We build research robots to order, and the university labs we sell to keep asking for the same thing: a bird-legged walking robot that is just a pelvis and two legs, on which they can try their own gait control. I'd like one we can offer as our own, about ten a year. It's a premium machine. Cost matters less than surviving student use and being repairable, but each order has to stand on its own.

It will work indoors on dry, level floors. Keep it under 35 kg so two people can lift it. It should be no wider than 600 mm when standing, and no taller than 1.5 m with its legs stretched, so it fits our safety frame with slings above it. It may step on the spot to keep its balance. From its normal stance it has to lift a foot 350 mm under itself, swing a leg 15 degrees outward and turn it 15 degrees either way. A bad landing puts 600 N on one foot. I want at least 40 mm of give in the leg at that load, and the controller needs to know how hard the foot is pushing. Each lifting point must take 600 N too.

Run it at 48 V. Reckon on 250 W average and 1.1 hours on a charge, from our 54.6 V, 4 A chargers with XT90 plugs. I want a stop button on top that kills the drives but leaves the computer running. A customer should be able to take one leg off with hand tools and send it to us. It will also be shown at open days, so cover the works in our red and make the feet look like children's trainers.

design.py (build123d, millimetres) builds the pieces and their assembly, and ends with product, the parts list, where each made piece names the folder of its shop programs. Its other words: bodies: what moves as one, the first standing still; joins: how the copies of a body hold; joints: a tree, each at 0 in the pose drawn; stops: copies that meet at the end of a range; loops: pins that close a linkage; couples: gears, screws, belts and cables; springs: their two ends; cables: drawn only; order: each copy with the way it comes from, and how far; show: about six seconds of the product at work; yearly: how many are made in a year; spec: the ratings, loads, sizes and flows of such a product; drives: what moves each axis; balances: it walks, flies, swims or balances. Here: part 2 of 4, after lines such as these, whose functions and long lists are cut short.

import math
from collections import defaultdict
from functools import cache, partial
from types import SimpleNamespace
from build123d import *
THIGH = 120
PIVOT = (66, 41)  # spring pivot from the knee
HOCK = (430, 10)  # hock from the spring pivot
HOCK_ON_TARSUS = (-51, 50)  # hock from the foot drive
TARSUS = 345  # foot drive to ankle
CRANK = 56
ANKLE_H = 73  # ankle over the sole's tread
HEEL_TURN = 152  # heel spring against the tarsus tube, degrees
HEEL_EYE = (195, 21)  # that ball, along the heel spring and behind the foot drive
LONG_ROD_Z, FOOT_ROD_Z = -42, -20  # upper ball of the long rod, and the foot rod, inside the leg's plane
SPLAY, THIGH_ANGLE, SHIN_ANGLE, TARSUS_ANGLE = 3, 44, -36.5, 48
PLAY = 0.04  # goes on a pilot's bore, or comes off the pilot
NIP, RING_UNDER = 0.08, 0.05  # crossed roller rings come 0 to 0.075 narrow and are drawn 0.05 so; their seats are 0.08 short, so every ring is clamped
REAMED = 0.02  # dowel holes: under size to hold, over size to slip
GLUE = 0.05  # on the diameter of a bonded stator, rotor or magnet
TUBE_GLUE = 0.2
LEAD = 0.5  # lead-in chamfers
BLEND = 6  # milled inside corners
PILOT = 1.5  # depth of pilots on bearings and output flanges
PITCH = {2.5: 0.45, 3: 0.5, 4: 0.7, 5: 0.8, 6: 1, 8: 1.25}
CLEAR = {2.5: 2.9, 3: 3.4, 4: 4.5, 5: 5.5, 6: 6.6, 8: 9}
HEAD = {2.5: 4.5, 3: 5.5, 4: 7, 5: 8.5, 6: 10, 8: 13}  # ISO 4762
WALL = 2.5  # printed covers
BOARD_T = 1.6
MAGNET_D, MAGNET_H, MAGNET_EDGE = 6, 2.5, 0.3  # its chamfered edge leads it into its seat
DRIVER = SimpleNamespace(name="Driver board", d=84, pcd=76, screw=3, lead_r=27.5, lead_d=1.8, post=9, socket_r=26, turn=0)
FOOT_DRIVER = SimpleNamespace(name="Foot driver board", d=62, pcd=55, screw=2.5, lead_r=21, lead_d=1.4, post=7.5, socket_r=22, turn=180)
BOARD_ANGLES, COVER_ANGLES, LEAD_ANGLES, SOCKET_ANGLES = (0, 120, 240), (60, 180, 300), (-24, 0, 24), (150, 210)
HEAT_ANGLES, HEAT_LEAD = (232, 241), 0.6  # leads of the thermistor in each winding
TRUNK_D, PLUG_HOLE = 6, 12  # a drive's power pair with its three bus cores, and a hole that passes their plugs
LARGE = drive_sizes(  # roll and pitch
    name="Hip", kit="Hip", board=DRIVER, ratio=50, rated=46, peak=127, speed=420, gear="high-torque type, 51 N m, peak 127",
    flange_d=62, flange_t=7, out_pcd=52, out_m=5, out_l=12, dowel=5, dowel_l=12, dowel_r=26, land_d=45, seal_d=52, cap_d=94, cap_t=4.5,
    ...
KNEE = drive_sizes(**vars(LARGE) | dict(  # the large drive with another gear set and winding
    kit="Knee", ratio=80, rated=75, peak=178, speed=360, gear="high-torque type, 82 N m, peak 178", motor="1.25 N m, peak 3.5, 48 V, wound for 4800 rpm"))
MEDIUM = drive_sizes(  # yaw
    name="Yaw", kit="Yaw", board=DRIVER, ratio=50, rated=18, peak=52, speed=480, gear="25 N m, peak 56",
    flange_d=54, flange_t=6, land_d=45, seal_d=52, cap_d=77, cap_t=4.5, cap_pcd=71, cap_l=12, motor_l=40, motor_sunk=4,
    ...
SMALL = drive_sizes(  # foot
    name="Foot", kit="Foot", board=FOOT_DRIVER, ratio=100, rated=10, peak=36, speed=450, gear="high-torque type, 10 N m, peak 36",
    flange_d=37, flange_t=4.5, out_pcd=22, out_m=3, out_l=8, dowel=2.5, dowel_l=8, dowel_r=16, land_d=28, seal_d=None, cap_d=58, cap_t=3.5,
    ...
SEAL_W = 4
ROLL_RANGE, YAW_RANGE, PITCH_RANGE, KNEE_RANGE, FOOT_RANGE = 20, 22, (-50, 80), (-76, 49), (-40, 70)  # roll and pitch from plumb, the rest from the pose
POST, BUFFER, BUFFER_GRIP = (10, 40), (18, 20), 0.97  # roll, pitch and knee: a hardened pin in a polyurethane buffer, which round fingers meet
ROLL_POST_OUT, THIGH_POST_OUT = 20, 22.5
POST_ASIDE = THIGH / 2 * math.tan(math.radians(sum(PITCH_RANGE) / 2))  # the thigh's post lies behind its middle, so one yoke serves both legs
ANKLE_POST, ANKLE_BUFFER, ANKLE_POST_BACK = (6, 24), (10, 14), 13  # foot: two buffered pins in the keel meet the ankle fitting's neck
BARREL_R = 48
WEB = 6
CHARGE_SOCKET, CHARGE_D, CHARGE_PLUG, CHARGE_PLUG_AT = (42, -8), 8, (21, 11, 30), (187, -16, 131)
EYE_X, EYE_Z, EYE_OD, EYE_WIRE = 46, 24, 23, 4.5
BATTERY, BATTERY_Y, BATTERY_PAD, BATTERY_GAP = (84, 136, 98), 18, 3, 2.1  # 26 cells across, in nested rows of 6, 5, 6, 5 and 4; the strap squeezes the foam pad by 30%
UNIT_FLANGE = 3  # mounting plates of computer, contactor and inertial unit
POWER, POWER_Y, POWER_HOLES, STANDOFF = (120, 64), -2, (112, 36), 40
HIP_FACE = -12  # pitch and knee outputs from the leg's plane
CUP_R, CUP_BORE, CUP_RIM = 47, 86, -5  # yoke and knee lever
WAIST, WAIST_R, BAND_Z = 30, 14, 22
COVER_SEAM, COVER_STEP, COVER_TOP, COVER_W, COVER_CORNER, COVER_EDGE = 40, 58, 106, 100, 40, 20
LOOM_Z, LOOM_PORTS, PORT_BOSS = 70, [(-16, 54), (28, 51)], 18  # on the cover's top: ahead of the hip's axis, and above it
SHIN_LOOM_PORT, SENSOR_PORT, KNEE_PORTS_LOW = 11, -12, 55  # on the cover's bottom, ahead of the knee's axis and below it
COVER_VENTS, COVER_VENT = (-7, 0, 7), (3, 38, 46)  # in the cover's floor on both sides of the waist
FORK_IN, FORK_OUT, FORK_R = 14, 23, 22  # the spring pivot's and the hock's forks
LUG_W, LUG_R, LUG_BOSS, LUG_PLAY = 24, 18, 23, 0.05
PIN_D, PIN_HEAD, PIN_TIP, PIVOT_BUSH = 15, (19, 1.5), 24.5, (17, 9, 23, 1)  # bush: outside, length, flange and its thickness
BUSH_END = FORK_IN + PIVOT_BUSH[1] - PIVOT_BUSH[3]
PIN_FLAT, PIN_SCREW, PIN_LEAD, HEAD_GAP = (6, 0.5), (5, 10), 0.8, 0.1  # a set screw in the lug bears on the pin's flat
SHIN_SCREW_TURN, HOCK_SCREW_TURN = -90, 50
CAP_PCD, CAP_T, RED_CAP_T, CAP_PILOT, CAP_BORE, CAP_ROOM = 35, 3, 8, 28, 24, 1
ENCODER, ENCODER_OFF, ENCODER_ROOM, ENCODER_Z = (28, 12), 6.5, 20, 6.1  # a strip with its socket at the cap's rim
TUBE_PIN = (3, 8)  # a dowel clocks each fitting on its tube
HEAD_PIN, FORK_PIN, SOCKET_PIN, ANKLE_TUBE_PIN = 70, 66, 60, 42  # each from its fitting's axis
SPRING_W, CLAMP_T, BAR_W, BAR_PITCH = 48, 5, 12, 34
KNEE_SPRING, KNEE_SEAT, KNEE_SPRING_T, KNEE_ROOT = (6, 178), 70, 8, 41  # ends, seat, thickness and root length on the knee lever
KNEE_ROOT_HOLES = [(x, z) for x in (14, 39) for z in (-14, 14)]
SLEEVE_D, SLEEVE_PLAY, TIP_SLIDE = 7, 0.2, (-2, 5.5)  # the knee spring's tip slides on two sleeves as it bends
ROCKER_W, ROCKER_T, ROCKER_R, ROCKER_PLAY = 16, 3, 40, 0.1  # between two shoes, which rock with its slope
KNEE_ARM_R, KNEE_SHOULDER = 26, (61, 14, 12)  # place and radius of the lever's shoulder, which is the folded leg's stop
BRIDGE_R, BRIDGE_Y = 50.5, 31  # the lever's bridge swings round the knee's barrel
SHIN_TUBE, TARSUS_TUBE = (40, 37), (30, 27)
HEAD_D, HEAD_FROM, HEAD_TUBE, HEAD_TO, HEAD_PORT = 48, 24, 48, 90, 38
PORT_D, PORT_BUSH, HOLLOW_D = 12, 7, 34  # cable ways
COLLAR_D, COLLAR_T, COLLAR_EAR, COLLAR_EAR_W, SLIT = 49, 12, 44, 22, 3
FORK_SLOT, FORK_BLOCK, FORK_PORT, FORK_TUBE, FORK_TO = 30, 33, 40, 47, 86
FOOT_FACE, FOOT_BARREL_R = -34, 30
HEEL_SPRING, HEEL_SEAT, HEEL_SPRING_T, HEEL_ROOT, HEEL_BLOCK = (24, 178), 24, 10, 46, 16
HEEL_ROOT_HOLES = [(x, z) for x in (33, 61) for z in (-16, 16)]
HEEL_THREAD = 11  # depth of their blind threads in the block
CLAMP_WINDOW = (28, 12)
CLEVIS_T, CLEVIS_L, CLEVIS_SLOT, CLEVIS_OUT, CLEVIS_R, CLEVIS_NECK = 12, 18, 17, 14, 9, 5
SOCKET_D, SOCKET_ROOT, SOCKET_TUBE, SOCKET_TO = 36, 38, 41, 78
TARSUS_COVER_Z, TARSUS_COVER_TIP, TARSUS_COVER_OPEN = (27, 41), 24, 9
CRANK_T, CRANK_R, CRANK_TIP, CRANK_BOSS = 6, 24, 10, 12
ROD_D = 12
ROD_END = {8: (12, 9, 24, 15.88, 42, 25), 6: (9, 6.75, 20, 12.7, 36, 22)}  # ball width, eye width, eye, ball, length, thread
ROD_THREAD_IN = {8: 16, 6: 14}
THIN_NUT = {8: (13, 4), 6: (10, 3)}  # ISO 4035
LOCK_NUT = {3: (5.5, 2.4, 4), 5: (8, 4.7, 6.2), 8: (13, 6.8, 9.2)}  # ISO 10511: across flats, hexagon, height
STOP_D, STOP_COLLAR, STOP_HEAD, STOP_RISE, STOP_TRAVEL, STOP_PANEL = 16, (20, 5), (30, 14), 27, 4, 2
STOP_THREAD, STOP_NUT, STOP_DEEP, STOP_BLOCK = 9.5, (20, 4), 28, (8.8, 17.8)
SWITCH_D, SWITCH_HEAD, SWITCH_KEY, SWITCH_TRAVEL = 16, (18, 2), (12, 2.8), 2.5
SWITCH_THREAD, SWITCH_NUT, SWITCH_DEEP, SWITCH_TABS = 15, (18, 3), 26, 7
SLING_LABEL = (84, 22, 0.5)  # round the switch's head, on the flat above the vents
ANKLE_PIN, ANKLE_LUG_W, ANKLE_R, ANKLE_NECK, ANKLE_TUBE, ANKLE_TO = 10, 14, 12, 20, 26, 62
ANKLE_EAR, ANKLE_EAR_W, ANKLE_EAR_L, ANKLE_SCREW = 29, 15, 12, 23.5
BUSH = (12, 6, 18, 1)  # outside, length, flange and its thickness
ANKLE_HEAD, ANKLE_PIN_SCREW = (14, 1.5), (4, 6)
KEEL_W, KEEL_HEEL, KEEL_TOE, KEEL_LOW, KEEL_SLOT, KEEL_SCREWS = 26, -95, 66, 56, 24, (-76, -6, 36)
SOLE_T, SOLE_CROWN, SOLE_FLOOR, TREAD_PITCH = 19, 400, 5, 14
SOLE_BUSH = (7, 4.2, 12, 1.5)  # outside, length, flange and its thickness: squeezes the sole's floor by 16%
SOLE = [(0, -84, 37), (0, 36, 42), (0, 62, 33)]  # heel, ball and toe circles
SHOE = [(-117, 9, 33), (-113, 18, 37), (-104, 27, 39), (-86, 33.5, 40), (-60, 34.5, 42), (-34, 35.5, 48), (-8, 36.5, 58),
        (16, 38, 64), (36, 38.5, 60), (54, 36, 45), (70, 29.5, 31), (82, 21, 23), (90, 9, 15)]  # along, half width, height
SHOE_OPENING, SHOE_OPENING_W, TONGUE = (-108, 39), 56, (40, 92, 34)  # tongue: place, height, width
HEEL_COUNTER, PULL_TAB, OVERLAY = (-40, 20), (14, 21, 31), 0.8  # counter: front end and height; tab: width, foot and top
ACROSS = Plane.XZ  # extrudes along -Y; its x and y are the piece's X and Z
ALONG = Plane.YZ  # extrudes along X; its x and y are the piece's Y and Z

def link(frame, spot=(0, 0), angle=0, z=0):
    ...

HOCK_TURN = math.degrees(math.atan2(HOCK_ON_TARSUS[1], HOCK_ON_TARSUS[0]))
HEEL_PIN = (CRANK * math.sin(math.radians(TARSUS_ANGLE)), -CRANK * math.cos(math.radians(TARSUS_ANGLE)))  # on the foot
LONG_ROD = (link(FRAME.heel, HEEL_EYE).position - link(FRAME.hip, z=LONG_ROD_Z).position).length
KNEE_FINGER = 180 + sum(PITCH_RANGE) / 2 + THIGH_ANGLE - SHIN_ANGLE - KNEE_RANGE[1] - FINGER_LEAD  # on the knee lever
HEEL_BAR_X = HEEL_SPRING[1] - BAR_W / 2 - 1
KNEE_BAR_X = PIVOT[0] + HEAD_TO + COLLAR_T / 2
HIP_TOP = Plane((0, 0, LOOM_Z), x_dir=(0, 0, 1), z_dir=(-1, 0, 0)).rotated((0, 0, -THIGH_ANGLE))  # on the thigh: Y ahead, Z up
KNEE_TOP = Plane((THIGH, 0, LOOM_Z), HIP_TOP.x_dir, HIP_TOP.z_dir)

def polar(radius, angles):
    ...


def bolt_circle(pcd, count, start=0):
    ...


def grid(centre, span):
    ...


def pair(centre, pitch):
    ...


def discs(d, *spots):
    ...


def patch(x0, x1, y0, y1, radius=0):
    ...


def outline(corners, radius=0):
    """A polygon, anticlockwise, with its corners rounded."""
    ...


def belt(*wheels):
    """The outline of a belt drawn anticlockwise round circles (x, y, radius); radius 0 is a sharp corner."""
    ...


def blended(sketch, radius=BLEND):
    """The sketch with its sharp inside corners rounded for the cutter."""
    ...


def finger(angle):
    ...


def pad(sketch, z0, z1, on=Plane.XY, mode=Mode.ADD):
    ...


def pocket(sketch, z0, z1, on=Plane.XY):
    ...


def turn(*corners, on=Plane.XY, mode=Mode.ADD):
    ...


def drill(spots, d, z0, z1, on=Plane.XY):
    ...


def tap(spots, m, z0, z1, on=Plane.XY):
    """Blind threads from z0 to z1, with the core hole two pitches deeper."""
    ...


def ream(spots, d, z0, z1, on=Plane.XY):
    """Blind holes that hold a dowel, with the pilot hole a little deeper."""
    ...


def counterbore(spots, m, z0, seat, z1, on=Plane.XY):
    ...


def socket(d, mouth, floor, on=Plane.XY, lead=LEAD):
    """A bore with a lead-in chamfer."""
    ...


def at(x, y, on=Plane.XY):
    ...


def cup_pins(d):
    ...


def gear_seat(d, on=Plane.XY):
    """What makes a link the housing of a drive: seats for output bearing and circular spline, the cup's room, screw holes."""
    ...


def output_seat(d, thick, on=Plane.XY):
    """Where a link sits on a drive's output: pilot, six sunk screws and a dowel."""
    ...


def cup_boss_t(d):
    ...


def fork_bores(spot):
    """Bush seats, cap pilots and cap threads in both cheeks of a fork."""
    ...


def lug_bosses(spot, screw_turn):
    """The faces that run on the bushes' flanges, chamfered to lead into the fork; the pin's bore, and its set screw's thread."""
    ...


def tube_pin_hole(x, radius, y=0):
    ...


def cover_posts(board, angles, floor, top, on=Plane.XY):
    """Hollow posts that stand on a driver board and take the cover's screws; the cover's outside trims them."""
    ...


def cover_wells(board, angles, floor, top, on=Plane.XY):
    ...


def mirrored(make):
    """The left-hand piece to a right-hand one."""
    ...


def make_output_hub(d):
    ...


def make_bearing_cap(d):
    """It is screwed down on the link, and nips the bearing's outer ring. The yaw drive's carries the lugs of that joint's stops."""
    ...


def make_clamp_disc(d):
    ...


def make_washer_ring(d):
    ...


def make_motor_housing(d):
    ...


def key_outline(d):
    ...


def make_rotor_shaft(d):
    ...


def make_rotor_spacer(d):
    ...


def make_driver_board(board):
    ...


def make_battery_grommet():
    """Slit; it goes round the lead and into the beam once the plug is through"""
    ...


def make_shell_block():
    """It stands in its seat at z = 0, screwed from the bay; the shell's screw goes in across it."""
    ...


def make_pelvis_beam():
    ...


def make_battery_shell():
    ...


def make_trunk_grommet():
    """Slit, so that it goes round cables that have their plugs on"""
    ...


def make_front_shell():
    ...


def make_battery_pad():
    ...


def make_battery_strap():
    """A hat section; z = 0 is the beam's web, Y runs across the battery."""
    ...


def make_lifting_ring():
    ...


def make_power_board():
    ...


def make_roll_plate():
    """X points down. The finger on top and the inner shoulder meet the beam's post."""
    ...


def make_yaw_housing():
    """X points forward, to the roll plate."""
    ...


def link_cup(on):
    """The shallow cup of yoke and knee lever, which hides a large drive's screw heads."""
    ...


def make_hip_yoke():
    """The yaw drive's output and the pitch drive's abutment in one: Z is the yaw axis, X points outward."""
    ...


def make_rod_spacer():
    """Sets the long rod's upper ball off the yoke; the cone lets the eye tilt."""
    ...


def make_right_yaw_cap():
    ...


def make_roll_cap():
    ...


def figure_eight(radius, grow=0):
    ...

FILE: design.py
def make_thigh_housing():
    back, front = LARGE.z_house, LARGE.z_back
    with BuildPart() as housing:
        pad(figure_eight(LARGE.skirt_d / 2, BARREL_R - LARGE.skirt_d / 2), back, BAND_Z - HIP_FACE)
        pad(figure_eight(LARGE.skirt_d / 2), back, front)
        for x in (0, THIGH):
            gear_seat(LARGE, at(x, 0))
        ream(pair((THIGH / 2, 0), 2 * POST_ASIDE), POST[0], back, back + POST[1] - THIGH_POST_OUT)  # one for each hand
        pocket(patch(THIGH / 2 - 11, THIGH / 2 + 11, 5 - WAIST, WAIST - 5, BLEND), front, BAND_Z - HIP_FACE + 2)
    return housing.part


def cover_box(inset):
    half = COVER_W / 2 - inset
    with BuildPart() as box:
        pad(patch(-half, THIGH + half, -half, half, COVER_CORNER - inset), COVER_STEP + inset, COVER_TOP - inset)
        fillet(box.edges().group_by(Axis.Z)[-1], COVER_EDGE - inset)
        if not inset:
            fillet(box.edges().group_by(Axis.Z)[0], 1.2)
    return box.part


def cover_ports():
    """The flats that take the cables' grommets, each looking outward."""
    below = [Plane(KNEE_TOP.location * Pos(0, y, -KNEE_PORTS_LOW) * Rot(0, 180, 0)) for y in (SHIN_LOOM_PORT, SENSOR_PORT)]
    return [at(0, y, HIP_TOP.offset(high)) for y, high in LOOM_PORTS] + below


def make_right_thigh_cover():
    r, floor = LARGE.skirt_d / 2, HIP_FACE + LARGE.z_board + BOARD_T
    drives = [Plane.XY, Plane((THIGH, 0, 0), x_dir=(-1, 0, 0), z_dir=(0, 0, 1))]
    outside, room = cover_box(0), cover_box(WALL)
    with BuildPart() as posts:
        for drive in drives:
            cover_posts(DRIVER, COVER_ANGLES[::2], floor, COVER_TOP, drive)
    with BuildPart() as cover:
        add(outside)
        for port in cover_ports():
            pad(discs(PORT_BOSS), -20, 0, port)
        pad(figure_eight(r, 0.4 + WALL), BAND_Z + 0.3, COVER_STEP)
        pocket(figure_eight(r, 6) - figure_eight(r, WALL - 0.4), COVER_SEAM, COVER_SEAM + 1.5)
        pocket(figure_eight(r, 0.4), BAND_Z, COVER_STEP + WALL)
        add(room - posts.part, mode=Mode.SUBTRACT)
        for drive in drives:
            cover_wells(DRIVER, COVER_ANGLES[::2], floor, COVER_TOP, drive)
        for port in cover_ports():
            drill([(0, 0)], PLUG_HOLE, -WALL, 0, port)
            drill([(0, 0)], PORT_BOSS - 4, -20, -WALL, port)
        for x, side in [(THIGH / 2 + x, side) for x in COVER_VENTS for side in (-1, 1)]:
            pocket(patch(x - COVER_VENT[0] / 2, x + COVER_VENT[0] / 2, side * COVER_VENT[1], side * COVER_VENT[2], 1.4), COVER_STEP, COVER_STEP + WALL)
    return cover.part


# ---- Shin
def make_right_knee_lever():
    """Its finger meets the thigh's post with the leg stretched, 10 degrees short of the linkage's dead point.
    Its shoulder meets it with the leg folded, where shin and tarsus still have room for the springs' whole travel."""
    start, end = KNEE_SPRING[0], KNEE_SPRING[0] + KNEE_ROOT
    fork = belt((*PIVOT, FORK_R), (end, KNEE_SEAT, 0), (start, KNEE_SEAT, 0), (start, BRIDGE_Y, 0))
    bridge = fork & patch(start, end, 0, KNEE_SEAT)
    cup = belt((0, 0, CUP_R), (end, KNEE_SEAT, 0), (start, KNEE_SEAT, 0))
    arm = belt((0, 0, KNEE_ARM_R), KNEE_SHOULDER, (*PIVOT, FORK_R), (end, KNEE_SEAT, 0), (start, KNEE_SEAT, 0))
    with BuildPart() as lever:
        pad(blended(belt((0, 0, CUP_R), (start, KNEE_SEAT, 0)) + arm + finger(KNEE_FINGER)), -FORK_OUT, -FORK_IN)
        pad(cup, -FORK_IN, CUP_RIM)
        pad(bridge - discs(2 * BRIDGE_R), CUP_RIM, FORK_IN)
        pad(fork - discs(2 * BRIDGE_R), FORK_IN, FORK_OUT)
        link_cup(Plane.XY.offset(HIP_FACE))
        fork_bores(PIVOT)
        tap(KNEE_ROOT_HOLES, 5, -KNEE_SEAT, 10 - KNEE_SEAT, ACROSS)
    return lever.part


def make_knee_spring():
    with BuildPart() as spring:
        pad(patch(*KNEE_SPRING, -SPRING_W / 2, SPRING_W / 2, 2), 0, KNEE_SPRING_T)
        drill(KNEE_ROOT_HOLES, CLEAR[5], 0, KNEE_SPRING_T)
        with BuildSketch():
            with Locations(*pair((KNEE_BAR_X + sum(TIP_SLIDE) / 2, 0), BAR_PITCH)):
                SlotCenterToCenter(TIP_SLIDE[1] - TIP_SLIDE[0], SLEEVE_D + SLEEVE_PLAY)
        extrude(amount=KNEE_SPRING_T, mode=Mode.SUBTRACT)
    return spring.part


def make_spring_sleeve():
    """The bar is screwed down on two of these, and leaves the knee spring free to slide."""
    with BuildPart() as sleeve:
        pad(discs(SLEEVE_D) - discs(4.2), 0, KNEE_SPRING_T + 2 * ROCKER_T + ROCKER_PLAY)
    return sleeve.part


def make_spring_shoe():
    """Its flat face, on z = 0, slides on the leaf at 5 MPa; its crown rolls on the collar or the bar by the 2 degrees that leaf and shin differ."""
    with BuildPart() as shoe:
        pad(patch(-ROCKER_W / 2, ROCKER_W / 2, -SPRING_W / 2, SPRING_W / 2, 2), 0, ROCKER_T)
        pad(discs(2 * ROCKER_R, (0, ROCKER_T - ROCKER_R)), -SPRING_W, SPRING_W, ACROSS, Mode.INTERSECT)
        drill(pair((0, 0), BAR_PITCH), SLEEVE_D + 0.3, 0, ROCKER_T)
    return shoe.part


def make_heel_spring():
    with BuildPart() as spring:
        pad(patch(*HEEL_SPRING, -SPRING_W / 2, SPRING_W / 2, 2), 0, HEEL_SPRING_T)
        drill(HEEL_ROOT_HOLES, CLEAR[5], 0, HEEL_SPRING_T)
        drill(pair((HEEL_BAR_X, 0), BAR_PITCH), CLEAR[4], 0, HEEL_SPRING_T)
    return spring.part


def make_knee_spring_clamp():
    with BuildPart() as clamp:
        pad(patch(KNEE_SPRING[0], KNEE_SPRING[0] + KNEE_ROOT, -SPRING_W / 2, SPRING_W / 2, 2), 0, CLAMP_T)
        drill(KNEE_ROOT_HOLES, CLEAR[5], 0, CLAMP_T)
    return clamp.part


def make_heel_spring_clamp():
    middle, (long, wide) = HEEL_SPRING[0] + HEEL_ROOT / 2, CLAMP_WINDOW
    with BuildPart() as clamp:
        pad(patch(HEEL_SPRING[0], HEEL_SPRING[0] + HEEL_ROOT, -SPRING_W / 2, SPRING_W / 2, 2), 0, CLAMP_T)
        pocket(patch(middle - long / 2, middle + long / 2, -wide / 2, wide / 2, 4), 0, CLAMP_T)
        drill(HEEL_ROOT_HOLES, CLEAR[5], 0, CLAMP_T)
    return clamp.part


def make_spring_bar():
    with BuildPart() as bar:
        pad(patch(-BAR_W / 2, BAR_W / 2, -SPRING_W / 2, SPRING_W / 2, 2), 0, CLAMP_T)
        drill(pair((0, 0), BAR_PITCH), CLEAR[4], 0, CLAMP_T)
    return bar.part


def make_shin_head():
    with BuildPart() as head:
        pad(discs(2 * LUG_R) + patch(0, HEAD_FROM, -LUG_R, LUG_R), -LUG_W / 2, LUG_W / 2)
        turn((0, HEAD_FROM), (HEAD_D / 2, HEAD_FROM), (HEAD_D / 2, HEAD_TO, LEAD), (0, HEAD_TO), on=ALONG)
        lug_bosses((0, 0), SHIN_SCREW_TURN)
        socket(SHIN_TUBE[0] + TUBE_GLUE, HEAD_TO, HEAD_TUBE, ALONG)
        drill([(0, 0)], HOLLOW_D, HEAD_TUBE, HEAD_FROM + 5, ALONG)
        drill([(HEAD_PORT, 0)], PORT_D, HEAD_D / 2, 0)
        tube_pin_hole(HEAD_PIN, HEAD_D / 2)
    return head.part


def make_spring_collar():
    """Clamps on the shin tube and carries the knee spring's tip; Z runs along the tube, X to the front."""
    seat, screw = KNEE_SEAT - ROCKER_T - PIVOT[1], -COLLAR_EAR + 8
    with BuildPart() as collar:
        pad(blended(discs(COLLAR_D) + patch(0, seat, -SPRING_W / 2 + 1, SPRING_W / 2 - 1, 2) + patch(-COLLAR_EAR, 0, -COLLAR_EAR_W / 2, COLLAR_EAR_W / 2, 3), 4), 0, COLLAR_T)
        socket(SHIN_TUBE[0], COLLAR_T, 0)
        pocket(patch(-COLLAR_EAR, 0, -SLIT / 2, SLIT / 2), 0, COLLAR_T)
        tap([(y, COLLAR_T / 2) for y in (-BAR_PITCH / 2, BAR_PITCH / 2)], 4, seat, seat - 7.5, ALONG)
        drill([(0, COLLAR_T / 2)], TUBE_PIN[0] - REAMED, 0, -COLLAR_D / 2, ACROSS)
        drill([(screw, COLLAR_T / 2)], CLEAR[5], -COLLAR_EAR_W / 2, COLLAR_EAR_W / 2, ACROSS)
    return collar.part


def make_shin_fork():
    tube, r = at(-HOCK[1], 0, ALONG), FORK_OUT
    with BuildPart() as fork:
        pad(belt((0, 0, FORK_R), (-FORK_BLOCK, r - HOCK[1], 0), (-FORK_BLOCK, -r - HOCK[1], 0)), -FORK_OUT, FORK_OUT)
        turn((0, -FORK_BLOCK), (r - 0.2, -FORK_BLOCK), (r - 0.2, -FORK_TO), (0, -FORK_TO), on=tube)
        pocket(patch(-FORK_SLOT, FORK_R, -2 * r, 2 * r), -FORK_IN, FORK_IN)
        fork_bores((0, 0))
        socket(SHIN_TUBE[0] + TUBE_GLUE, -FORK_TO, -FORK_TUBE, tube)
        drill([(0, 0)], HOLLOW_D, -FORK_TUBE, -FORK_BLOCK, tube)
        drill([(-FORK_PORT, -HOCK[1])], PORT_D, -r, r)
        tube_pin_hole(-FORK_PIN, r, -HOCK[1])
    return fork.part


def headed_pin(d, head, tip, seat):
    """A pin that slides in until its head seats, with a flat at +X for the set screw."""
    r, (wide, deep) = (d - PLAY) / 2, PIN_FLAT
    turn((0, tip), (r, tip, PIN_LEAD), (r, seat), (head[0] / 2, seat), (head[0] / 2, seat + head[1], 0.3), (0, seat + head[1]))
    pocket(patch(d / 2 - deep, d, -d, d), -wide / 2, wide / 2)


def make_pivot_pin():
    with BuildPart() as pin:
        headed_pin(PIN_D, PIN_HEAD, -PIN_TIP, BUSH_END + HEAD_GAP)
        socket(MAGNET_D + GLUE, -PIN_TIP, MAGNET_H - PIN_TIP)
    return pin.part


def cap_spigot():
    depth = BUSH_END + 0.2 - FORK_OUT
    return [(CAP_BORE / 2, depth), ((CAP_PILOT - PLAY) / 2, depth, 0.3), ((CAP_PILOT - PLAY) / 2, 0), (FORK_R, 0)]


def make_pivot_cap():
    with BuildPart() as cap:
        turn((0, CAP_ROOM), (CAP_BORE / 2, CAP_ROOM), *cap_spigot(), (FORK_R, CAP_T, LEAD), (0, CAP_T))
        with Locations((0, 0, CAP_T)), Locations(*bolt_circle(CAP_PCD, 3)):
            CounterSinkHole(CLEAR[3] / 2, 6.72 / 2, counter_sink_angle=90)  # ISO 10642 M3
    return cap.part


def make_encoder_cap():
    """The board is bonded in a slot that is open to the rim, where its plug goes in."""
    room, half = ENCODER_ROOM / 2, ENCODER[1] / 2 + 0.1
    with BuildPart() as cap:
        turn((0, ENCODER_Z), (room, ENCODER_Z), (room, 0), (CAP_BORE / 2, 0), *cap_spigot(), (FORK_R, RED_CAP_T, 1.2), (0, RED_CAP_T))
        counterbore(bolt_circle(CAP_PCD, 3), 3, RED_CAP_T, RED_CAP_T - 3.5, 0)
        pocket(patch(-FORK_R, 0, -half, half), -1, ENCODER_Z)
    return cap.part


def make_encoder_board():
    with BuildPart() as pcb:
        pad(patch(-ENCODER[0] / 2, ENCODER[0] / 2, -ENCODER[1] / 2, ENCODER[1] / 2), 0, BOARD_T)
    return pcb.part


# ---- Tarsus
def make_right_tarsus_head():
    d, spring = SMALL, Rot(0, 0, HEEL_TURN)
    drive = Plane(link(Location(), angle=HOCK_TURN, z=FOOT_FACE))
    root, inner, step = (HEEL_SPRING[0], HEEL_SPRING[0] + HEEL_ROOT), FOOT_FACE + d.z_house, FOOT_FACE + d.z_back
    seat = spring * patch(root[0] - 16, root[1], HEEL_SEAT - HEEL_BLOCK, HEEL_SEAT)
    corner = (spring * Pos(root[1], HEEL_SEAT)).position
    barrel = blended(discs(2 * FOOT_BARREL_R) + seat)
    neck = blended(barrel + patch(0, SOCKET_ROOT, -SOCKET_D / 2, SOCKET_D / 2))
    web = blended(neck + belt((0, 0, HEEL_SEAT), (*HOCK_ON_TARSUS, LUG_R), (corner.X, corner.Y, 0)))
    with BuildPart() as head:
        pad(barrel, inner, step)
        pad(neck, -SOCKET_D / 2, step)
        pad(seat, inner, SPRING_W / 2)
        pad(patch(0, SOCKET_ROOT, -SOCKET_D / 2, SOCKET_D / 2), step, SOCKET_D / 2)
        pad(web, -LUG_W / 2, LUG_W / 2)
        turn((0, SOCKET_ROOT), (SOCKET_D / 2 - 0.2, SOCKET_ROOT), (SOCKET_D / 2 - 0.2, SOCKET_TO), (0, SOCKET_TO), on=ALONG)
        pocket(discs(d.skirt_d + 1), step, SPRING_W / 2)
        gear_seat(d, drive)
        lug_bosses(HOCK_ON_TARSUS, HOCK_SCREW_TURN)
        socket(TARSUS_TUBE[0] + TUBE_GLUE, SOCKET_TO, SOCKET_TUBE, ALONG)
        tube_pin_hole(SOCKET_PIN, SOCKET_D / 2)
        tap(HEEL_ROOT_HOLES, 5, -HEEL_SEAT, HEEL_THREAD - HEEL_SEAT, Plane(spring * ACROSS.location))
    return head.part


def make_heel_clevis():
    """In the heel spring's frame: a block on the spring's tip with two lugs for the long rod."""
    end, gap = HEEL_SPRING[1], ROD_END[8][0] / 2 + 0.05
    lug = belt((*HEEL_EYE, CLEVIS_R), (end + CLEVIS_NECK, HEEL_SEAT, 0), (end - CLEVIS_L, HEEL_SEAT, 0), (end - CLEVIS_L, HEEL_SEAT - CLEVIS_T, 0))
    with BuildPart() as clevis:
        pad(patch(end - CLEVIS_L, end - 2, HEEL_SEAT - CLEVIS_T, HEEL_SEAT), -SPRING_W / 2, SPRING_W / 2)
        pad(blended(lug, CLEVIS_R), -CLEVIS_OUT, CLEVIS_OUT)
        pocket(patch(HEEL_EYE[0] - CLEVIS_SLOT, HEEL_EYE[0] + CLEVIS_SLOT, -gap, gap, 5.5), -HEEL_EYE[1] - CLEVIS_R, 0, ACROSS)
        drill([HEEL_EYE], 8.1, -CLEVIS_OUT, CLEVIS_OUT)
        drill(pair((HEEL_BAR_X, 0), BAR_PITCH), 4, -HEEL_SEAT, CLEVIS_T - HEEL_SEAT, ACROSS)
    return clevis.part


def make_tarsus_cover():
    """X points from the foot drive to the hock."""
    (low, top), r, hock = TARSUS_COVER_Z, FOOT_DRIVER.d / 2 + 0.4, math.hypot(*HOCK_ON_TARSUS)
    floor, wall, tip = FOOT_FACE + SMALL.z_board + BOARD_T, 2, hock + TARSUS_COVER_TIP + 1
    side = lambda roof: outline([(-2 * r, 0), (tip, 0), (tip, roof - 4), (r, roof), (-2 * r, roof)])
    with BuildPart() as room:
        pad(belt((0, 0, r), (hock, 0, TARSUS_COVER_TIP - wall)), low, top)
        pad(patch(hock - TARSUS_COVER_OPEN, tip, -r, r), low, top)  # no wall for 110 degrees each way round the hock, where the leads swing
        pad(discs(2 * r), low - 2, low)
        pad(side(top - wall), -2 * r, 2 * r, ACROSS, Mode.INTERSECT)
    with BuildPart() as cover:
        pad(belt((0, 0, r + wall), (hock, 0, TARSUS_COVER_TIP)), low, top)
        pad(discs(2 * (r + wall)), low - 2, low)
        pad(side(top), -2 * r, 2 * r, ACROSS, Mode.INTERSECT)
        add(room.part, mode=Mode.SUBTRACT)
        cover_posts(FOOT_DRIVER, COVER_ANGLES, floor, top - 1)
        cover_wells(FOOT_DRIVER, COVER_ANGLES, floor, top)
    return cover.part


def make_foot_crank():
    ball = FOOT_ROD_Z - ROD_END[6][0] / 2 - FOOT_FACE
    with BuildPart() as crank:
        pad(belt((0, 0, CRANK_R), (CRANK, 0, CRANK_TIP)), -CRANK_T, PILOT)
        pad(discs(CRANK_BOSS, (CRANK, 0)), PILOT, ball)
        output_seat(SMALL, CRANK_T)
        drill([(CRANK, 0)], 6, -CRANK_T, ball)
    return crank.part


def rod_gap(m):
    """From a rod end's ball to the rod."""
    return ROD_END[m][4] - ROD_THREAD_IN[m]


def rod(m, centres):
    length = centres - 2 * rod_gap(m)
    with BuildPart() as bar:
        turn((0, 0), (ROD_D / 2, 0, LEAD), (ROD_D / 2, length, LEAD), (0, length))
        tap([(0, 0)], m, 0, ROD_THREAD_IN[m] + 4)
        tap([(0, 0)], m, length, length - ROD_THREAD_IN[m] - 4)
    return bar.part


def make_long_rod():
    return rod(8, LONG_ROD)


def make_foot_rod():
    return rod(6, TARSUS)


# ---- Foot
def make_ankle_fitting():
    r = SOCKET_D / 2
    with BuildPart() as fitting:
        pad(discs(2 * ANKLE_R) + patch(-ANKLE_NECK, 0, -ANKLE_R, ANKLE_R), -ANKLE_LUG_W / 2 + 0.1, ANKLE_LUG_W / 2 - 0.1)
        pad(discs(2 * r), -ANKLE_NECK, -ANKLE_TO, ALONG)
        pad(blended(discs(2 * r) + patch(-ANKLE_EAR_W / 2, ANKLE_EAR_W / 2, -ANKLE_EAR, 0), 3.5), -ANKLE_TO, ANKLE_EAR_L - ANKLE_TO, ALONG)
        socket(TARSUS_TUBE[0] + TUBE_GLUE, -ANKLE_TO, -ANKLE_TUBE, ALONG)
        pocket(patch(-ANKLE_TO - SLIT, -ANKLE_TUBE - 6, -SLIT / 2, SLIT / 2, SLIT / 2 - 0.1), -ANKLE_EAR, 0)
        drill([(ANKLE_EAR_L / 2 - ANKLE_TO, -ANKLE_SCREW)], CLEAR[3], -ANKLE_EAR_W / 2, ANKLE_EAR_W / 2, ACROSS)
        for side in (-1, 1):
            socket(ANKLE_PIN, side * (ANKLE_LUG_W / 2 - 0.1), 0)
        drill([(0, 0)], ANKLE_PIN_SCREW[0], -ANKLE_R, ANKLE_R, ACROSS)  # the set screw goes in from the front on either leg
        tube_pin_hole(-ANKLE_TUBE_PIN, r)
    return fitting.part


def make_ankle_pin():
    with BuildPart() as pin:
        headed_pin(ANKLE_PIN, ANKLE_HEAD, -KEEL_W / 2, KEEL_W / 2 + 2 * HEAD_GAP)
    return pin.part


def ankle_posts():
    """On the keel: the pin that the fitting's neck meets with the toe down, and the one with the toe up."""
    reach = ANKLE_R + ANKLE_BUFFER[0] / 2
    return [tuple((Rot(0, 0, TARSUS_ANGLE - end) * Pos(-ANKLE_POST_BACK, side * reach)).position)[:2] for end, side in zip(FOOT_RANGE, (-1, 1))]


def make_foot_keel():
    boss, gap = -FOOT_ROD_Z - ROD_END[6][0] / 2, ANKLE_LUG_W / 2 + BUSH[3]
    side = outline([(KEEL_LOW, KEEL_HEEL), (KEEL_LOW, KEEL_TOE), (KEEL_LOW - 9, KEEL_TOE), (KEEL_SLOT + 8, 24), (0, ANKLE_R), (0, -ANKLE_R),
                    (KEEL_SLOT + 6, -24), (KEEL_SLOT + 9, -46), (KEEL_LOW - 11, KEEL_HEEL)])
    with BuildPart() as keel:
        rear, front = [(x, y, ANKLE_POST[0] + 0.5) for x, y in ankle_posts()]
        pad(blended(side + belt((0, 0, ANKLE_R + 1), rear, (KEEL_SLOT + 8, 24, 0), front), 10), -KEEL_W / 2, KEEL_W / 2)
        pad(discs(CRANK_BOSS, HEEL_PIN), -boss, boss)
        pocket(patch(-2 * ANKLE_R, KEEL_SLOT, KEEL_HEEL, KEEL_TOE), -gap, gap)
        for way in (-1, 1):
            socket(BUSH[0], way * KEEL_W / 2, way * gap)
        drill(ankle_posts(), ANKLE_POST[0] - REAMED, -KEEL_W / 2, KEEL_W / 2)
        drill([HEEL_PIN], 6, -boss, boss)
        tap([(y, 0) for y in KEEL_SCREWS], 4, KEEL_LOW, KEEL_LOW - 8.5, ALONG)
    return keel.part


def make_sole():
    """X across, Y forward, Z up from the tread; crowned across, turned up at the toe."""
    bed, (heel, ball, toe) = ANKLE_H - KEEL_LOW, SOLE
    with BuildPart() as sole:
        pad(belt(heel, ball, toe, ball), 0, SOLE_T)
        pad(discs(2 * SOLE_CROWN, (0, SOLE_CROWN)), -200, 200, ACROSS, Mode.INTERSECT)
        pocket(outline([(toe[1] - 6, -1), (toe[1] + 40, -1), (toe[1] + 40, 9)]), -60, 60, ALONG)
        for y in range(heel[1] - 20, toe[1] - 8, TREAD_PITCH):
            pocket(patch(y - 1.5, y + 1.5, -1, 3.5), -60, 60, ALONG)
        pocket(patch(-KEEL_W / 2 - 0.2, KEEL_W / 2 + 0.2, KEEL_HEEL - 0.2, KEEL_TOE + 0.2), SOLE_T, bed)
        for side in (-1, 1):  # cored out from above
            for y in range(heel[1] - 6, toe[1] - 16, 24):
                pocket(patch(side * 18, side * 29, y, y + 19, 3), SOLE_T, 8)
        drill([(0, y) for y in KEEL_SCREWS], SOLE_BUSH[2] + 1, 0, bed - SOLE_FLOOR)
        drill([(0, y) for y in KEEL_SCREWS], SOLE_BUSH[0] + 0.2, 0, bed)
    return sole.part


def make_sole_bush():
    """Lets a sole's screw draw up on metal; it stands on the keel at z = 0."""
    outside, long, flange, thick = SOLE_BUSH
    with BuildPart() as bush:
        turn((CLEAR[4] / 2, 0), (outside / 2, 0), (outside / 2, long), (flange / 2, long), (flange / 2, long + thick), (CLEAR[4] / 2, long + thick))
    return bush.part


def shoe_body(inset):
    """The last that the upper is shaped on: full arches, lofted from heel to toe."""
    arches = []
    for k, (y, half, high) in enumerate(SHOE):
        y += inset * ((k < 2) - (k > len(SHOE) - 3)) * (1 if k in (0, len(SHOE) - 1) else 0.7)
        half, high = half - inset, high - inset * 1.2
        turns = [math.pi * i / 10 for i in range(11)]
        points = [Vector(math.copysign(half * abs(math.cos(t)) ** 0.65, math.cos(t)) * (i != 5), y, SOLE_T + high * abs(math.sin(t)) ** 0.75 * (0 < i < 10)) for i, t in enumerate(turns)]
        arches.append(Wire([Edge.make_spline(points, [Vector(0, 0, 1), Vector(0, 0, -1)]), Edge.make_line(points[-1], points[0])]))
    return Solid.make_loft(arches)

def make_right_shoe():
    """Right as worn: the foot rod leaves through the heel on the inner side, at -X."""
    outside, room, (place, high, wide), half = shoe_body(0), Pos(0, 0, -0.3) * shoe_body(2), TONGUE, SHOE_OPENING_W / 2
    heel_pin, heel, (end, counter) = (HEEL_PIN[1], ANKLE_H - HEEL_PIN[0]), SHOE[0][0], HEEL_COUNTER
    with BuildPart() as shoe:
        add(shoe_body(-OVERLAY))
        pad(outline([(heel - 5, SOLE_T), (end, SOLE_T), (end - 2 * counter, SOLE_T + counter), (heel - 5, SOLE_T + counter)]), -60, 60, ALONG, Mode.INTERSECT)
        add(outside)
        pad(patch(-PULL_TAB[0] / 2, PULL_TAB[0] / 2, SOLE_T + PULL_TAB[1], SOLE_T + PULL_TAB[2], 2), -heel - 1.5, -heel + 3, ACROSS)
        pad(patch(-wide / 2, wide / 2, SOLE_T + 40, SOLE_T + high, 12), -place, -place - 5, ACROSS)
        for k in range(3):  # laces
            y = place + 9 + 9 * k
            pad(discs(5, (y, SOLE_T + 48.5 - 8.2 * k)), -13, 13, ALONG)
        add(room, mode=Mode.SUBTRACT)
        pocket(patch(-half, half, *SHOE_OPENING, half - 4), SOLE_T + 22, 2 * high)
        pocket(patch(FOOT_ROD_Z - 8, FOOT_ROD_Z + 8, SOLE_T + 6, high, 5), -SHOE_OPENING[0] - 24, 140, ACROSS)
        drill([(0, ANKLE_H)], ANKLE_HEAD[0] + 2, -60, 60, ALONG)  # the collar dips at the ankle, and passes its pin
        drill([heel_pin], 12, -half + 4, -60, ALONG)  # for the heel screw's key
    return shoe.part


def make_left_shoe():
    return mirror(make_right_shoe(), about=Plane.YZ)


def make_left_yaw_cap():
    return mirrored(make_right_yaw_cap)


def make_left_thigh_cover():
    return mirrored(make_right_thigh_cover)


def make_left_knee_lever():
    return mirrored(make_right_knee_lever)


def make_left_tarsus_head():
    return mirrored(make_right_tarsus_head)


# ---- Bought parts
def make_ring(bore, outside, height, z=0):
    with BuildPart() as ring:
        pad(discs(outside) - discs(bore), z, z + height)
    return ring.part


def make_tube(size, length, pins):
    """Bought cut to length, and drilled right across for the dowels."""
    with BuildPart() as tube:
        pad(discs(size[0]) - discs(size[1]), 0, length)
        drill([(0, z) for z in pins], TUBE_PIN[0] + REAMED, -size[0], size[0], ACROSS)
    return tube.part


def make_roller_ring(d, outer):
    """A ring of the crossed roller bearing; the rollers are drawn as a ridge on the inner ring"""
    p, h, c, w = d.roller_pcd / 2, d.roller * 0.707, d.roller_w / 2, d.roller_w - RING_UNDER
    with BuildPart() as ring:
        if outer:
            turn((p + 0.25, 0), (d.roller_od / 2, 0, 0.4), (d.roller_od / 2, w, 0.4), (p + 0.25, w), (p + 0.25, c + h), (p + 0.25 + h, c), (p + 0.25, c - h))
        else:
            turn((d.roller_id / 2, 0, 0.4), (p - 0.25, 0), (p - 0.25, c - h), (p, c - h), (p + h, c), (p, c + h), (p - 0.25, c + h), (p - 0.25, w), (d.roller_id / 2, w, 0.4))
    return ring.part


def make_ball_ring(bore, outside, width, outer):
    """A ring of a sealed ball bearing; balls and shields are drawn with the outer ring"""
    split = bore / 2 + (outside - bore) * 0.16
    with BuildPart() as ring:
        if outer:
            turn((split + 0.05, 0.3), (outside / 2 - 1.8, 0.3), (outside / 2 - 1.8, 0), (outside / 2, 0, 0.3), (outside / 2, width, 0.3),
                 (outside / 2 - 1.8, width), (outside / 2 - 1.8, width - 0.3), (split + 0.05, width - 0.3))
        else:
            turn((bore / 2, 0), (split, 0), (split, width), (bore / 2, width))
    return ring.part


def make_lip_seal(d):
    r, R = d.land_d / 2, d.seal_d / 2
    with BuildPart() as seal:
        turn((r + 1, 0), (R, 0), (R, SEAL_W, 0.3), (R - 0.9, SEAL_W), (R - 0.9, 1), (r + 1.6, 1), (r + 1, SEAL_W - 0.6), (r, SEAL_W - 0.8), (r, SEAL_W - 1.6))
    return seal.part


def make_circular_spline(d):
    """The reducer's fine teeth are drawn as smooth faces"""
    with BuildPart() as ring:
        turn((0.501 * d.teeth_d, 0), (d.spline_d / 2, 0, LEAD), (d.spline_d / 2, d.spline_w, LEAD), (0.501 * d.teeth_d, d.spline_w))
        drill(bolt_circle(d.tie_pcd, d.tie_n), d.tie_m + 0.5, 0, d.spline_w)
    return ring.part


def make_flexspline(d):
    r, t, low, b = 0.4965 * d.teeth_d, 0.012 * d.teeth_d, d.z_cup - d.z_spline, d.boss_d / 2
    with BuildPart() as cup:
        turn((d.boss_bore / 2, low), (b, low), (b, low + t / 2), (r - 4 * t, low + t / 2), (r - t / 2, low + 4 * t), (r - t / 2, -t), (r, 0), (r, d.spline_w),
             (r - 1.5 * t, d.spline_w), (r - 1.5 * t, low + 4.5 * t), (r - 4.5 * t, low + 1.5 * t), (b, low + 1.5 * t), (b, low + cup_boss_t(d)),
             (d.boss_bore / 2, low + cup_boss_t(d)))
        drill(bolt_circle(d.boss_pcd, d.boss_n), CLEAR[d.boss_m], low, 0)
        drill(cup_pins(d), d.pins[0] + REAMED, low, 0)
    return cup.part


def make_wave_generator(d):
    race, ball, top = 0.41 * d.teeth_d, 0.028 * d.teeth_d, d.spline_w - 0.3
    with BuildPart() as plug:
        turn((d.shaft / 2, 0), (0.475 * d.teeth_d, 0, 0.3), (0.475 * d.teeth_d, top), (race + ball, top), (race + ball, top / 2), (race - ball, top / 2),
             (race - ball, top), (d.hub_d / 2, top), (d.hub_d / 2, d.spline_w + d.hub_h), (d.shaft / 2, d.spline_w + d.hub_h))
        pocket(patch(-d.key[0] / 2, d.key[0] / 2, 0, d.shaft / 2 + d.key[3]), 0, d.spline_w + d.hub_h)
    return plug.part


def make_stator(d):
    with BuildPart() as stack:
        pad(discs(d.stator_d) - discs(d.gap_d), 0, d.stack)
    return stack.part


def make_windings(d):
    """Both end windings, and the three phase leads and two thermistor leads that are soldered into the driver board."""
    outer, inner, top = d.stator_d / 2 - d.rim, d.gap_d / 2 + 1.3, d.stack + d.winding
    with BuildPart() as coils:
        turn((inner, 0), (inner, -d.winding, 1), (outer, -d.winding, 1), (outer, 0))
        turn((inner, d.stack), (outer, d.stack), (outer, top, 1), (inner, top, 1))
        pad(discs(d.board.lead_d, *polar(d.board.lead_r, LEAD_ANGLES)) + discs(HEAT_LEAD, *polar(d.board.lead_r, HEAT_ANGLES)), top - 2, d.t_top - d.t_stack + BOARD_T + 1)
    return coils.part


def make_key(d):
    with BuildPart() as key:
        pad(key_outline(d), 0, d.key[0])
    return key.part


def make_bore_circlip(thick, groove, lug, wide):
    r = groove / 2
    with BuildPart() as ring:
        pad(discs(groove) - discs(groove - 1.6 * wide, (0, -0.2 * wide)), 0, thick)
        pad(discs(groove) & patch(-5.5, 5.5, -r, lug - r) - discs(groove - 2 * lug), 0, thick)
        pocket(patch(-2.5, 2.5, -r, 0), 0, thick)
    return ring.part


def make_shaft_circlip(thick, groove, lug, wide):
    r = groove / 2
    with BuildPart() as ring:
        pad(discs(groove + 1.6 * wide, (0, 0.2 * wide)), 0, thick)
        pad(discs(groove + 2 * lug) & patch(-3.1, 3.1, -r - lug, -0.6 * r), 0, thick)
        pocket(discs(groove) + patch(-0.75, 0.75, -r - lug, 0), 0, thick)
    return ring.part


def make_plug(d, height, lead=0.3):
    """A dowel or a magnet."""
    with BuildPart() as plug:
        turn((0, 0), (d / 2, 0, lead), (d / 2, height, lead), (0, height))
    return plug.part


def hexagon(across_flats):
    with BuildSketch() as sketch:
        RegularPolygon(across_flats / 2, 6, major_radius=False)
    return sketch.sketch


def make_screw(kind, m, length):
    """ISO 4762 cap, ISO 7380 button, ISO 10642 countersunk and ISO 4026 set screws."""
    tip = [(0, -length), (m / 2, -length, 0.6 * PITCH[m])]
    top = {"ISO4762": m, "ISO7380": 0.55 * m, "ISO10642": 0, "ISO4026": 0}[kind]
    with BuildPart() as screw:
        if kind == "ISO4762":
            turn(*tip, (m / 2, 0), (HEAD[m] / 2, 0), (HEAD[m] / 2, top, m / 10), (0, top))
        elif kind == "ISO7380":
            r = {3: 2.85, 4: 3.8, 5: 4.75, 6: 5.25}[m]
            turn(*tip, (m / 2, 0), (r, 0), (r, 0.15 * top), (0.88 * r, 0.45 * top), (0.66 * r, 0.8 * top), (0.42 * r, top), (0, top))
        elif kind == "ISO10642":
            turn(*tip, (m / 2, -0.62 * m), (1.12 * m, 0), (0, 0))
        else:
            turn((0, -length), (m / 2, -length, 0.12 * m), (m / 2, 0), (0, 0))
        keys = {"ISO4762": {2.5: 2, 3: 2.5, 4: 3, 5: 4, 6: 5, 8: 6}, "ISO4026": {4: 2, 5: 2.5}}.get(kind, {3: 2, 4: 2.5, 5: 3, 6: 4})
        pocket(hexagon(keys[m]), top, top - 0.45 * m)
    return screw.part


def make_nut(m, across_flats, height):
    with BuildPart() as nut:
        pad(hexagon(across_flats) - discs(m), 0, height)
    return nut.part


def make_lock_nut(m):
    across_flats, high, top = LOCK_NUT[m]
    with BuildPart() as nut:
        pad(hexagon(across_flats) - discs(m), 0, high)
        turn((m / 2, high), (0.47 * across_flats, high), (0.47 * across_flats, top, 0.07 * across_flats), (m / 2, top))
    return nut.part


def make_standoff():
    with BuildPart() as post:
        pad(hexagon(5.5), 0, STANDOFF)
        pad(discs(3), 0.5 - WEB, 0)
        drill([(0, 0)], 3, STANDOFF, STANDOFF - 9)
    return post.part


def make_rod_end_body(m):
    """The ball's bore runs along Y and the stud points to -Z."""
    _, wide, eye, ball, long, thread = ROD_END[m]
    with BuildPart() as body:
        pad(discs(eye), -wide / 2, wide / 2, ACROSS)
        fillet(body.edges().filter_by(GeomType.CIRCLE), wide * 0.15)
        turn((0, -(ball + eye) / 4), (0, -long), (m / 2, -long, 0.7 * PITCH[m]), (m / 2, thread - long), (0.54 * m, -eye / 2 - 1), (0.54 * m, -(ball + eye) / 4))
        Sphere(ball / 2 + 0.03, mode=Mode.SUBTRACT)
    return body.part


def make_rod_end_ball(m):
    wide, _, _, ball, _, _ = ROD_END[m]
    with BuildPart() as part:
        Sphere(ball / 2)
        pad(discs(2 * ball) - discs(m), -wide / 2, wide / 2, ACROSS, Mode.INTERSECT)
    return part.part


def make_flanged_bush(bore, outside, long, flange, thick):
    with BuildPart() as bush:
        turn((bore / 2, thick, 0.3), (bore / 2, thick - long), (outside / 2, thick - long, 0.3), (outside / 2, 0), (flange / 2, 0), (flange / 2, thick))
    return bush.part


def make_eye_bolt():
    with BuildPart() as bolt:
        turn((0, -10), (2.5, -10, LEAD), (2.5, 0), (6, 0), (6, 3), (3.5, 5), (0, 5))
        with Locations(Location((0, 0, EYE_OD / 2 + 3), (90, 0, 0))):
            Torus((EYE_OD - EYE_WIRE) / 2, EYE_WIRE / 2)
    return bolt.part


def make_boxed_unit(size, holes, m):
    """A cased module with a mounting plate."""
    xs, ys = [x for x, _ in holes], [y for _, y in holes]
    with BuildPart() as unit:
        pad(patch(-size[0] / 2, size[0] / 2, -size[1] / 2, size[1] / 2, 3), 0, size[2])
        pad(patch(min(xs) - m - 1, max(xs) + m + 1, min(ys) - m - 1, max(ys) + m + 1, 2), 0, UNIT_FLANGE)
        drill(holes, CLEAR[m], 0, UNIT_FLANGE)
    return unit.part


def make_grommet(bore):
    """Sits in a printed wall from z = 0 down."""
    hole, rim = PLUG_HOLE / 2, PLUG_HOLE / 2 + 1.5
    with BuildPart() as grommet:
        turn((bore / 2, -WALL - 1.5), (hole - 0.4, -WALL - 1.5), (hole + 0.6, -WALL), (hole, -WALL), (hole, 0), (rim, 0), (rim, 1.5, 0.8), (bore / 2, 1.5))
    return grommet.part


def make_battery():
    with BuildPart() as pack:
        pad(patch(-BATTERY[0] / 2, BATTERY[0] / 2, -BATTERY[1] / 2, BATTERY[1] / 2), -BATTERY[2], 0)
        fillet(pack.edges(), 3)
    return pack.part


def make_stop_body():
    with BuildPart() as body:
        pad(discs(STOP_COLLAR[0]), 0, STOP_COLLAR[1])
        fillet(body.edges().group_by(Axis.Z)[-1], 1.2)
        pad(discs(STOP_D), -STOP_THREAD, 0)
        drill([(0, 0)], 0.82 * STOP_D + 0.3, STOP_COLLAR[1], STOP_COLLAR[1] - STOP_TRAVEL - 1)  # the head's stem slides here
    return body.part


def make_stop_head():
    with BuildPart() as head:
        pad(discs(STOP_HEAD[0]), STOP_RISE - STOP_HEAD[1], STOP_RISE)
        fillet(head.edges().group_by(Axis.Z)[-1], STOP_HEAD[1] / 2)
        fillet(head.edges().group_by(Axis.Z)[0], 1.5)
        pad(discs(0.82 * STOP_D), STOP_COLLAR[1] - 0.8, STOP_RISE - 3)
    return head.part


def make_stop_nut():
    d, high = STOP_NUT
    with BuildPart() as nut:
        pad(discs(d) - discs(d / 10, *bolt_circle(d, 12)) - discs(STOP_D), -STOP_PANEL - high, -STOP_PANEL)
    return nut.part


def make_stop_contacts():
    half, (wide, long) = STOP_COLLAR[0] / 2, STOP_BLOCK
    with BuildPart() as contacts:
        pad(patch(-half, half, -half, half, 2), -STOP_THREAD - 6, -STOP_THREAD)
        for x in (-wide / 2, wide / 2):
            pad(patch(x - wide / 2 + 0.15, x + wide / 2 - 0.15, -long / 2, long / 2), -STOP_DEEP, -STOP_THREAD - 6)
        for x, y in grid((0, 0), (wide, long - 4.5)):  # solder tabs
            pad(patch(x - 1.4, x + 1.4, y - 0.25, y + 0.25), -STOP_DEEP - 6, -STOP_DEEP)
    return contacts.part


def make_switch_body():
    (head, high), (key, deep) = SWITCH_HEAD, SWITCH_KEY
    with BuildPart() as body:
        turn((0, -SWITCH_DEEP), (SWITCH_D / 2 - 1, -SWITCH_DEEP), (SWITCH_D / 2 - 1, -SWITCH_THREAD), (SWITCH_D / 2, -SWITCH_THREAD), (SWITCH_D / 2, 0),
             (head / 2, 0), (head / 2, high, 0.8), (0, high))
        drill([(0, 0)], key + 0.2, high, high + 0.2 - deep - SWITCH_TRAVEL)
        for x in (-4, 0, 4):  # solder tabs
            pad(patch(x - 0.25, x + 0.25, -1.4, 1.4), -SWITCH_DEEP - SWITCH_TABS, -SWITCH_DEEP)
    return body.part


def make_sling_label():
    wide, high, thick = SLING_LABEL
    with BuildPart() as label:
        pad(patch(-wide / 2, wide / 2, -high / 2, high / 2, 2) - discs(SWITCH_HEAD[0] + 1), 0, thick)
    return label.part


def make_charge_plug():
    x, y, long = CHARGE_PLUG[0] / 2, CHARGE_PLUG[1] / 2, CHARGE_PLUG[2]
    with BuildPart() as plug:
        pad(outline([(-x, -y), (x - 3, -y), (x, 3 - y), (x, y - 3), (x - 3, y), (-x, y)]), 0, long)
        drill([(-y, 0), (y, 0)], 4.5, long, long - 10)
    return plug.part


# ---- Pieces
PIECES, SHAPES = {}, {}
BLACK, ORANGE, NATURAL, RED = "#1d1c22 anodised aluminium", "#e2452a anodised aluminium", "aluminium", "#dc2c2a paint"
ALU, HARD_ALU = "aluminium 6061-T6", "aluminium 7075-T6"


def made(name, make, material, finish, **more):
    SHAPES[name], PIECES[name] = make, {"folder": name.lower().replace(" ", "_"), "material": material, "finish": finish, **more}


def bought(name, make, sold_as, material=None, finish=None, grams=None, **more):
    facts = {"bought": sold_as, "material": material, "finish": finish, "grams": grams, **more}
    SHAPES[name], PIECES[name] = make, {key: value for key, value in facts.items() if value is not None}
    return name


def thread(male, m, z0, z1, pitch=None):
    return {"male": male, "d": m, "pitch": pitch or PITCH[m], "from": [0, 0, z0], "to": [0, 0, z1]}


made("Pelvis beam", make_pelvis_beam, ALU, BLACK)
made("Battery shell", make_battery_shell, "PA12", RED)
made("Shell block", make_shell_block, ALU, NATURAL)
made("Front shell", make_front_shell, "PA12", RED)
made("Battery strap", make_battery_strap, "aluminium 5052-H32", NATURAL)
made("Battery pad", make_battery_pad, "foam", "black foam")
made("Lifting ring", make_lifting_ring, HARD_ALU, BLACK)
made("Power board", make_power_board, "FR4", "green")
made("Driver board", partial(make_driver_board, DRIVER), "FR4", "green")
made("Foot driver board", partial(make_driver_board, FOOT_DRIVER), "FR4", "green")
made("Encoder board", make_encoder_board, "FR4", "green")
made("Roll plate", make_roll_plate, HARD_ALU, BLACK)
made("Roll cap", make_roll_cap, "PA12", RED)
made("Yaw housing", make_yaw_housing, HARD_ALU, BLACK)
made("Hip yoke", make_hip_yoke, HARD_ALU, BLACK)
made("Rod spacer", make_rod_spacer, "stainless steel 303", "steel")
made("Thigh housing", make_thigh_housing, HARD_ALU, BLACK)
made("Right yaw cap", make_right_yaw_cap, "PA12", RED)
made("Left yaw cap", make_left_yaw_cap, "PA12", RED)
made("Trunk grommet", make_trunk_grommet, "rubber", "black rubber")
made("Battery grommet", make_battery_grommet, "rubber", "black rubber")
made("Right thigh cover", make_right_thigh_cover, "PA12", RED)
made("Left thigh cover", make_left_thigh_cover, "PA12", RED)
made("Right knee lever", make_right_knee_lever, HARD_ALU, BLACK)
made("Left knee lever", make_left_knee_lever, HARD_ALU, BLACK)
made("Knee spring clamp", make_knee_spring_clamp, ALU, BLACK)
made("Heel spring clamp", make_heel_spring_clamp, ALU, BLACK)
made("Spring bar", make_spring_bar, ALU, BLACK)
made("Spring sleeve", make_spring_sleeve, "stainless steel 303", "steel")
made("Spring shoe", make_spring_shoe, "acetal (POM)", "black plastic")
made("Shin head", make_shin_head, HARD_ALU, BLACK)
made("Spring collar", make_spring_collar, HARD_ALU, BLACK)
made("Shin fork", make_shin_fork, HARD_ALU, BLACK)
made("Pivot pin", make_pivot_pin, "stainless steel 303", "steel")
made("Pivot cap", make_pivot_cap, ALU, BLACK)
made("Encoder cap", make_encoder_cap, ALU, ORANGE)
made("Right tarsus head", make_right_tarsus_head, HARD_ALU, BLACK)
made("Left tarsus head", make_left_tarsus_head, HARD_ALU, BLACK)
made("Heel clevis", make_heel_clevis, HARD_ALU, NATURAL)
made("Tarsus cover", make_tarsus_cover, "PA12", RED)
made("Foot crank", make_foot_crank, HARD_ALU, ORANGE)
made("Long rod", make_long_rod, HARD_ALU, BLACK)
made("Foot rod", make_foot_rod, HARD_ALU, NATURAL)
made("Ankle fitting", make_ankle_fitting, HARD_ALU, BLACK)
made("Ankle pin", make_ankle_pin, "stainless steel 303", "steel")
made("Foot keel", make_foot_keel, ALU, BLACK)
made("Sole", make_sole, "rubber NR", "#8a8898 rubber")
made("Sole bush", make_sole_bush, "stainless steel 303", "steel")
made("Right shoe", make_right_shoe, "PA12", "black paint")
made("Left shoe", make_left_shoe, "PA12", "black paint")

for d in (LARGE, MEDIUM, SMALL):
    n, grams = d.name, d.grams
    if d is not MEDIUM:  # the yaw drive's hub is part of the hip yoke
        made(f"{n} output hub", partial(make_output_hub, d), HARD_ALU, BLACK)
    made(f"{n} bearing cap", partial(make_bearing_cap, d), HARD_ALU, BLACK)
    made(f"{n} clamp disc", partial(make_clamp_disc, d), "stainless steel 304", "steel")
    made(f"{n} washer ring", partial(make_washer_ring, d), "stainless steel 304", "steel")
    made(f"{n} motor housing", partial(make_motor_housing, d), HARD_ALU, BLACK)
    made(f"{n} rotor shaft", partial(make_rotor_shaft, d), "stainless steel 303", "steel")
    made(f"{n} rotor spacer", partial(make_rotor_spacer, d), "stainless steel 303", "steel")
    roller = f"crossed roller bearing {d.roller_id} x {d.roller_od} x {d.roller_w}, sealed"
    bought(f"{n} output bearing outer ring", partial(make_roller_ring, d, True), roller, "bearing steel", "ground steel", grams[6])
    bought(f"{n} output bearing inner ring", partial(make_roller_ring, d, False), roller, "bearing steel", "ground steel", grams[7])
    ball = f"double row ball bearing {d.ball_id} x {d.ball_od} x {d.ball_w}, sealed"
    bought(f"{n} rotor bearing outer ring", partial(make_ball_ring, d.ball_id, d.ball_od, d.ball_w, True), ball, "bearing steel", "ground steel", round(0.7 * grams[8], 1))
    bought(f"{n} rotor bearing inner ring", partial(make_ball_ring, d.ball_id, d.ball_od, d.ball_w, False), ball, "bearing steel", "ground steel", round(0.3 * grams[8], 1))
    if d.seal_d:
        bought(f"{n} lip seal", partial(make_lip_seal, d), f"shaft seal {d.land_d} x {d.seal_d} x {SEAL_W}, NBR", "rubber NBR", "black rubber", 3)
    bought(f"{n} key", partial(make_key, d), f"parallel key DIN6885 A {d.key[0]} x {d.key[0]} x {d.key[1]}, steel C45", "steel C45", "bright steel")
    bought(f"{n} bore circlip", partial(make_bore_circlip, *d.bore_clip), f"bore circlip DIN 472 {d.ball_od} x {d.bore_clip[0]}", "spring steel", "blackened spring steel", flexible=True)
    bought(f"{n} shaft circlip", partial(make_shaft_circlip, *d.shaft_clip), f"shaft circlip DIN 471 {d.shaft} x {d.shaft_clip[0]}", "spring steel", "blackened spring steel", flexible=True)

for d in (LARGE, KNEE, MEDIUM, SMALL):
    n, grams = d.kit, d.grams
    reducer = f"strain wave reducer, cup component set {d.size}, {d.ratio} to 1, {d.gear}, spline for {d.tie_n} M{d.tie_m}, cup for {d.boss_n} M{d.boss_m} and 2 pins"
    bought(f"{n} circular spline", partial(make_circular_spline, d), reducer, "cast iron", "grey steel", grams[0])
    bought(f"{n} flexspline", partial(make_flexspline, d), reducer, "alloy steel", "bright steel", grams[1])
    bought(f"{n} wave generator", partial(make_wave_generator, d), reducer, "bearing steel", "bright steel", grams[2])
    motor = f"frameless torque motor {d.stator_d} x {d.stack}, bore {d.rotor_bore}, {d.motor}, with thermistor"
    bought(f"{n} stator", partial(make_stator, d), motor, "laminated silicon steel", "steel", grams[3])
    bought(f"{n} windings", partial(make_windings, d), motor, "copper, potted", "copper", grams[4])
    bought(f"{n} rotor", partial(make_ring, d.rotor_bore, d.gap_d - 1.2, d.stack + 4, -2), motor, "steel ring with neodymium magnets", "nickel", grams[5])

for m, load in ((8, 10), (6, 6)):
    rod_end = f"rod end M{m}, male, right-hand, bore {m}, {load} kN"
    bought(f"Rod end M{m}", partial(make_rod_end_body, m), rod_end, "zinc steel", "zinc steel", {8: 21.7, 6: 13.6}[m],
           threads=[thread(True, m, -ROD_END[m][4], ROD_END[m][5] - ROD_END[m][4])])
    bought(f"Rod end ball M{m}", partial(make_rod_end_ball, m), rod_end, "bearing steel", "chrome", {8: 10.3, 6: 5.4}[m])
    bought(f"Jam nut M{m}", partial(make_nut, m, *THIN_NUT[m]), f"ISO4035 M{m}")
for m in LOCK_NUT:
    bought(f"Lock nut M{m}", partial(make_lock_nut, m), f"ISO10511 M{m}")
for d, length in ((LARGE.dowel, LARGE.dowel_l), (SMALL.dowel, SMALL.dowel_l)):
    bought(f"Dowel {d}x{length}", partial(make_plug, d, length), f"ISO2338 {d}x{length}")
for d, length, *_ in (LARGE.pins, MEDIUM.pins, SMALL.pins, ANKLE_POST, POST):
    bought(f"Dowel {d}x{length}", partial(make_plug, d, length), f"hardened dowel pin {d} m6 x {length}, steel, ISO 8734", "hardened steel, 60 HRC", "ground steel")
for name, (bore, _), (d, length) in (("Buffer", POST, BUFFER), ("Ankle buffer", ANKLE_POST, ANKLE_BUFFER)):
    bought(name, partial(make_ring, BUFFER_GRIP * bore, d, length), f"polyurethane buffer sleeve for a {bore} pin, {d} x {length}, 95 Shore A", "polyurethane rubber", "black rubber")
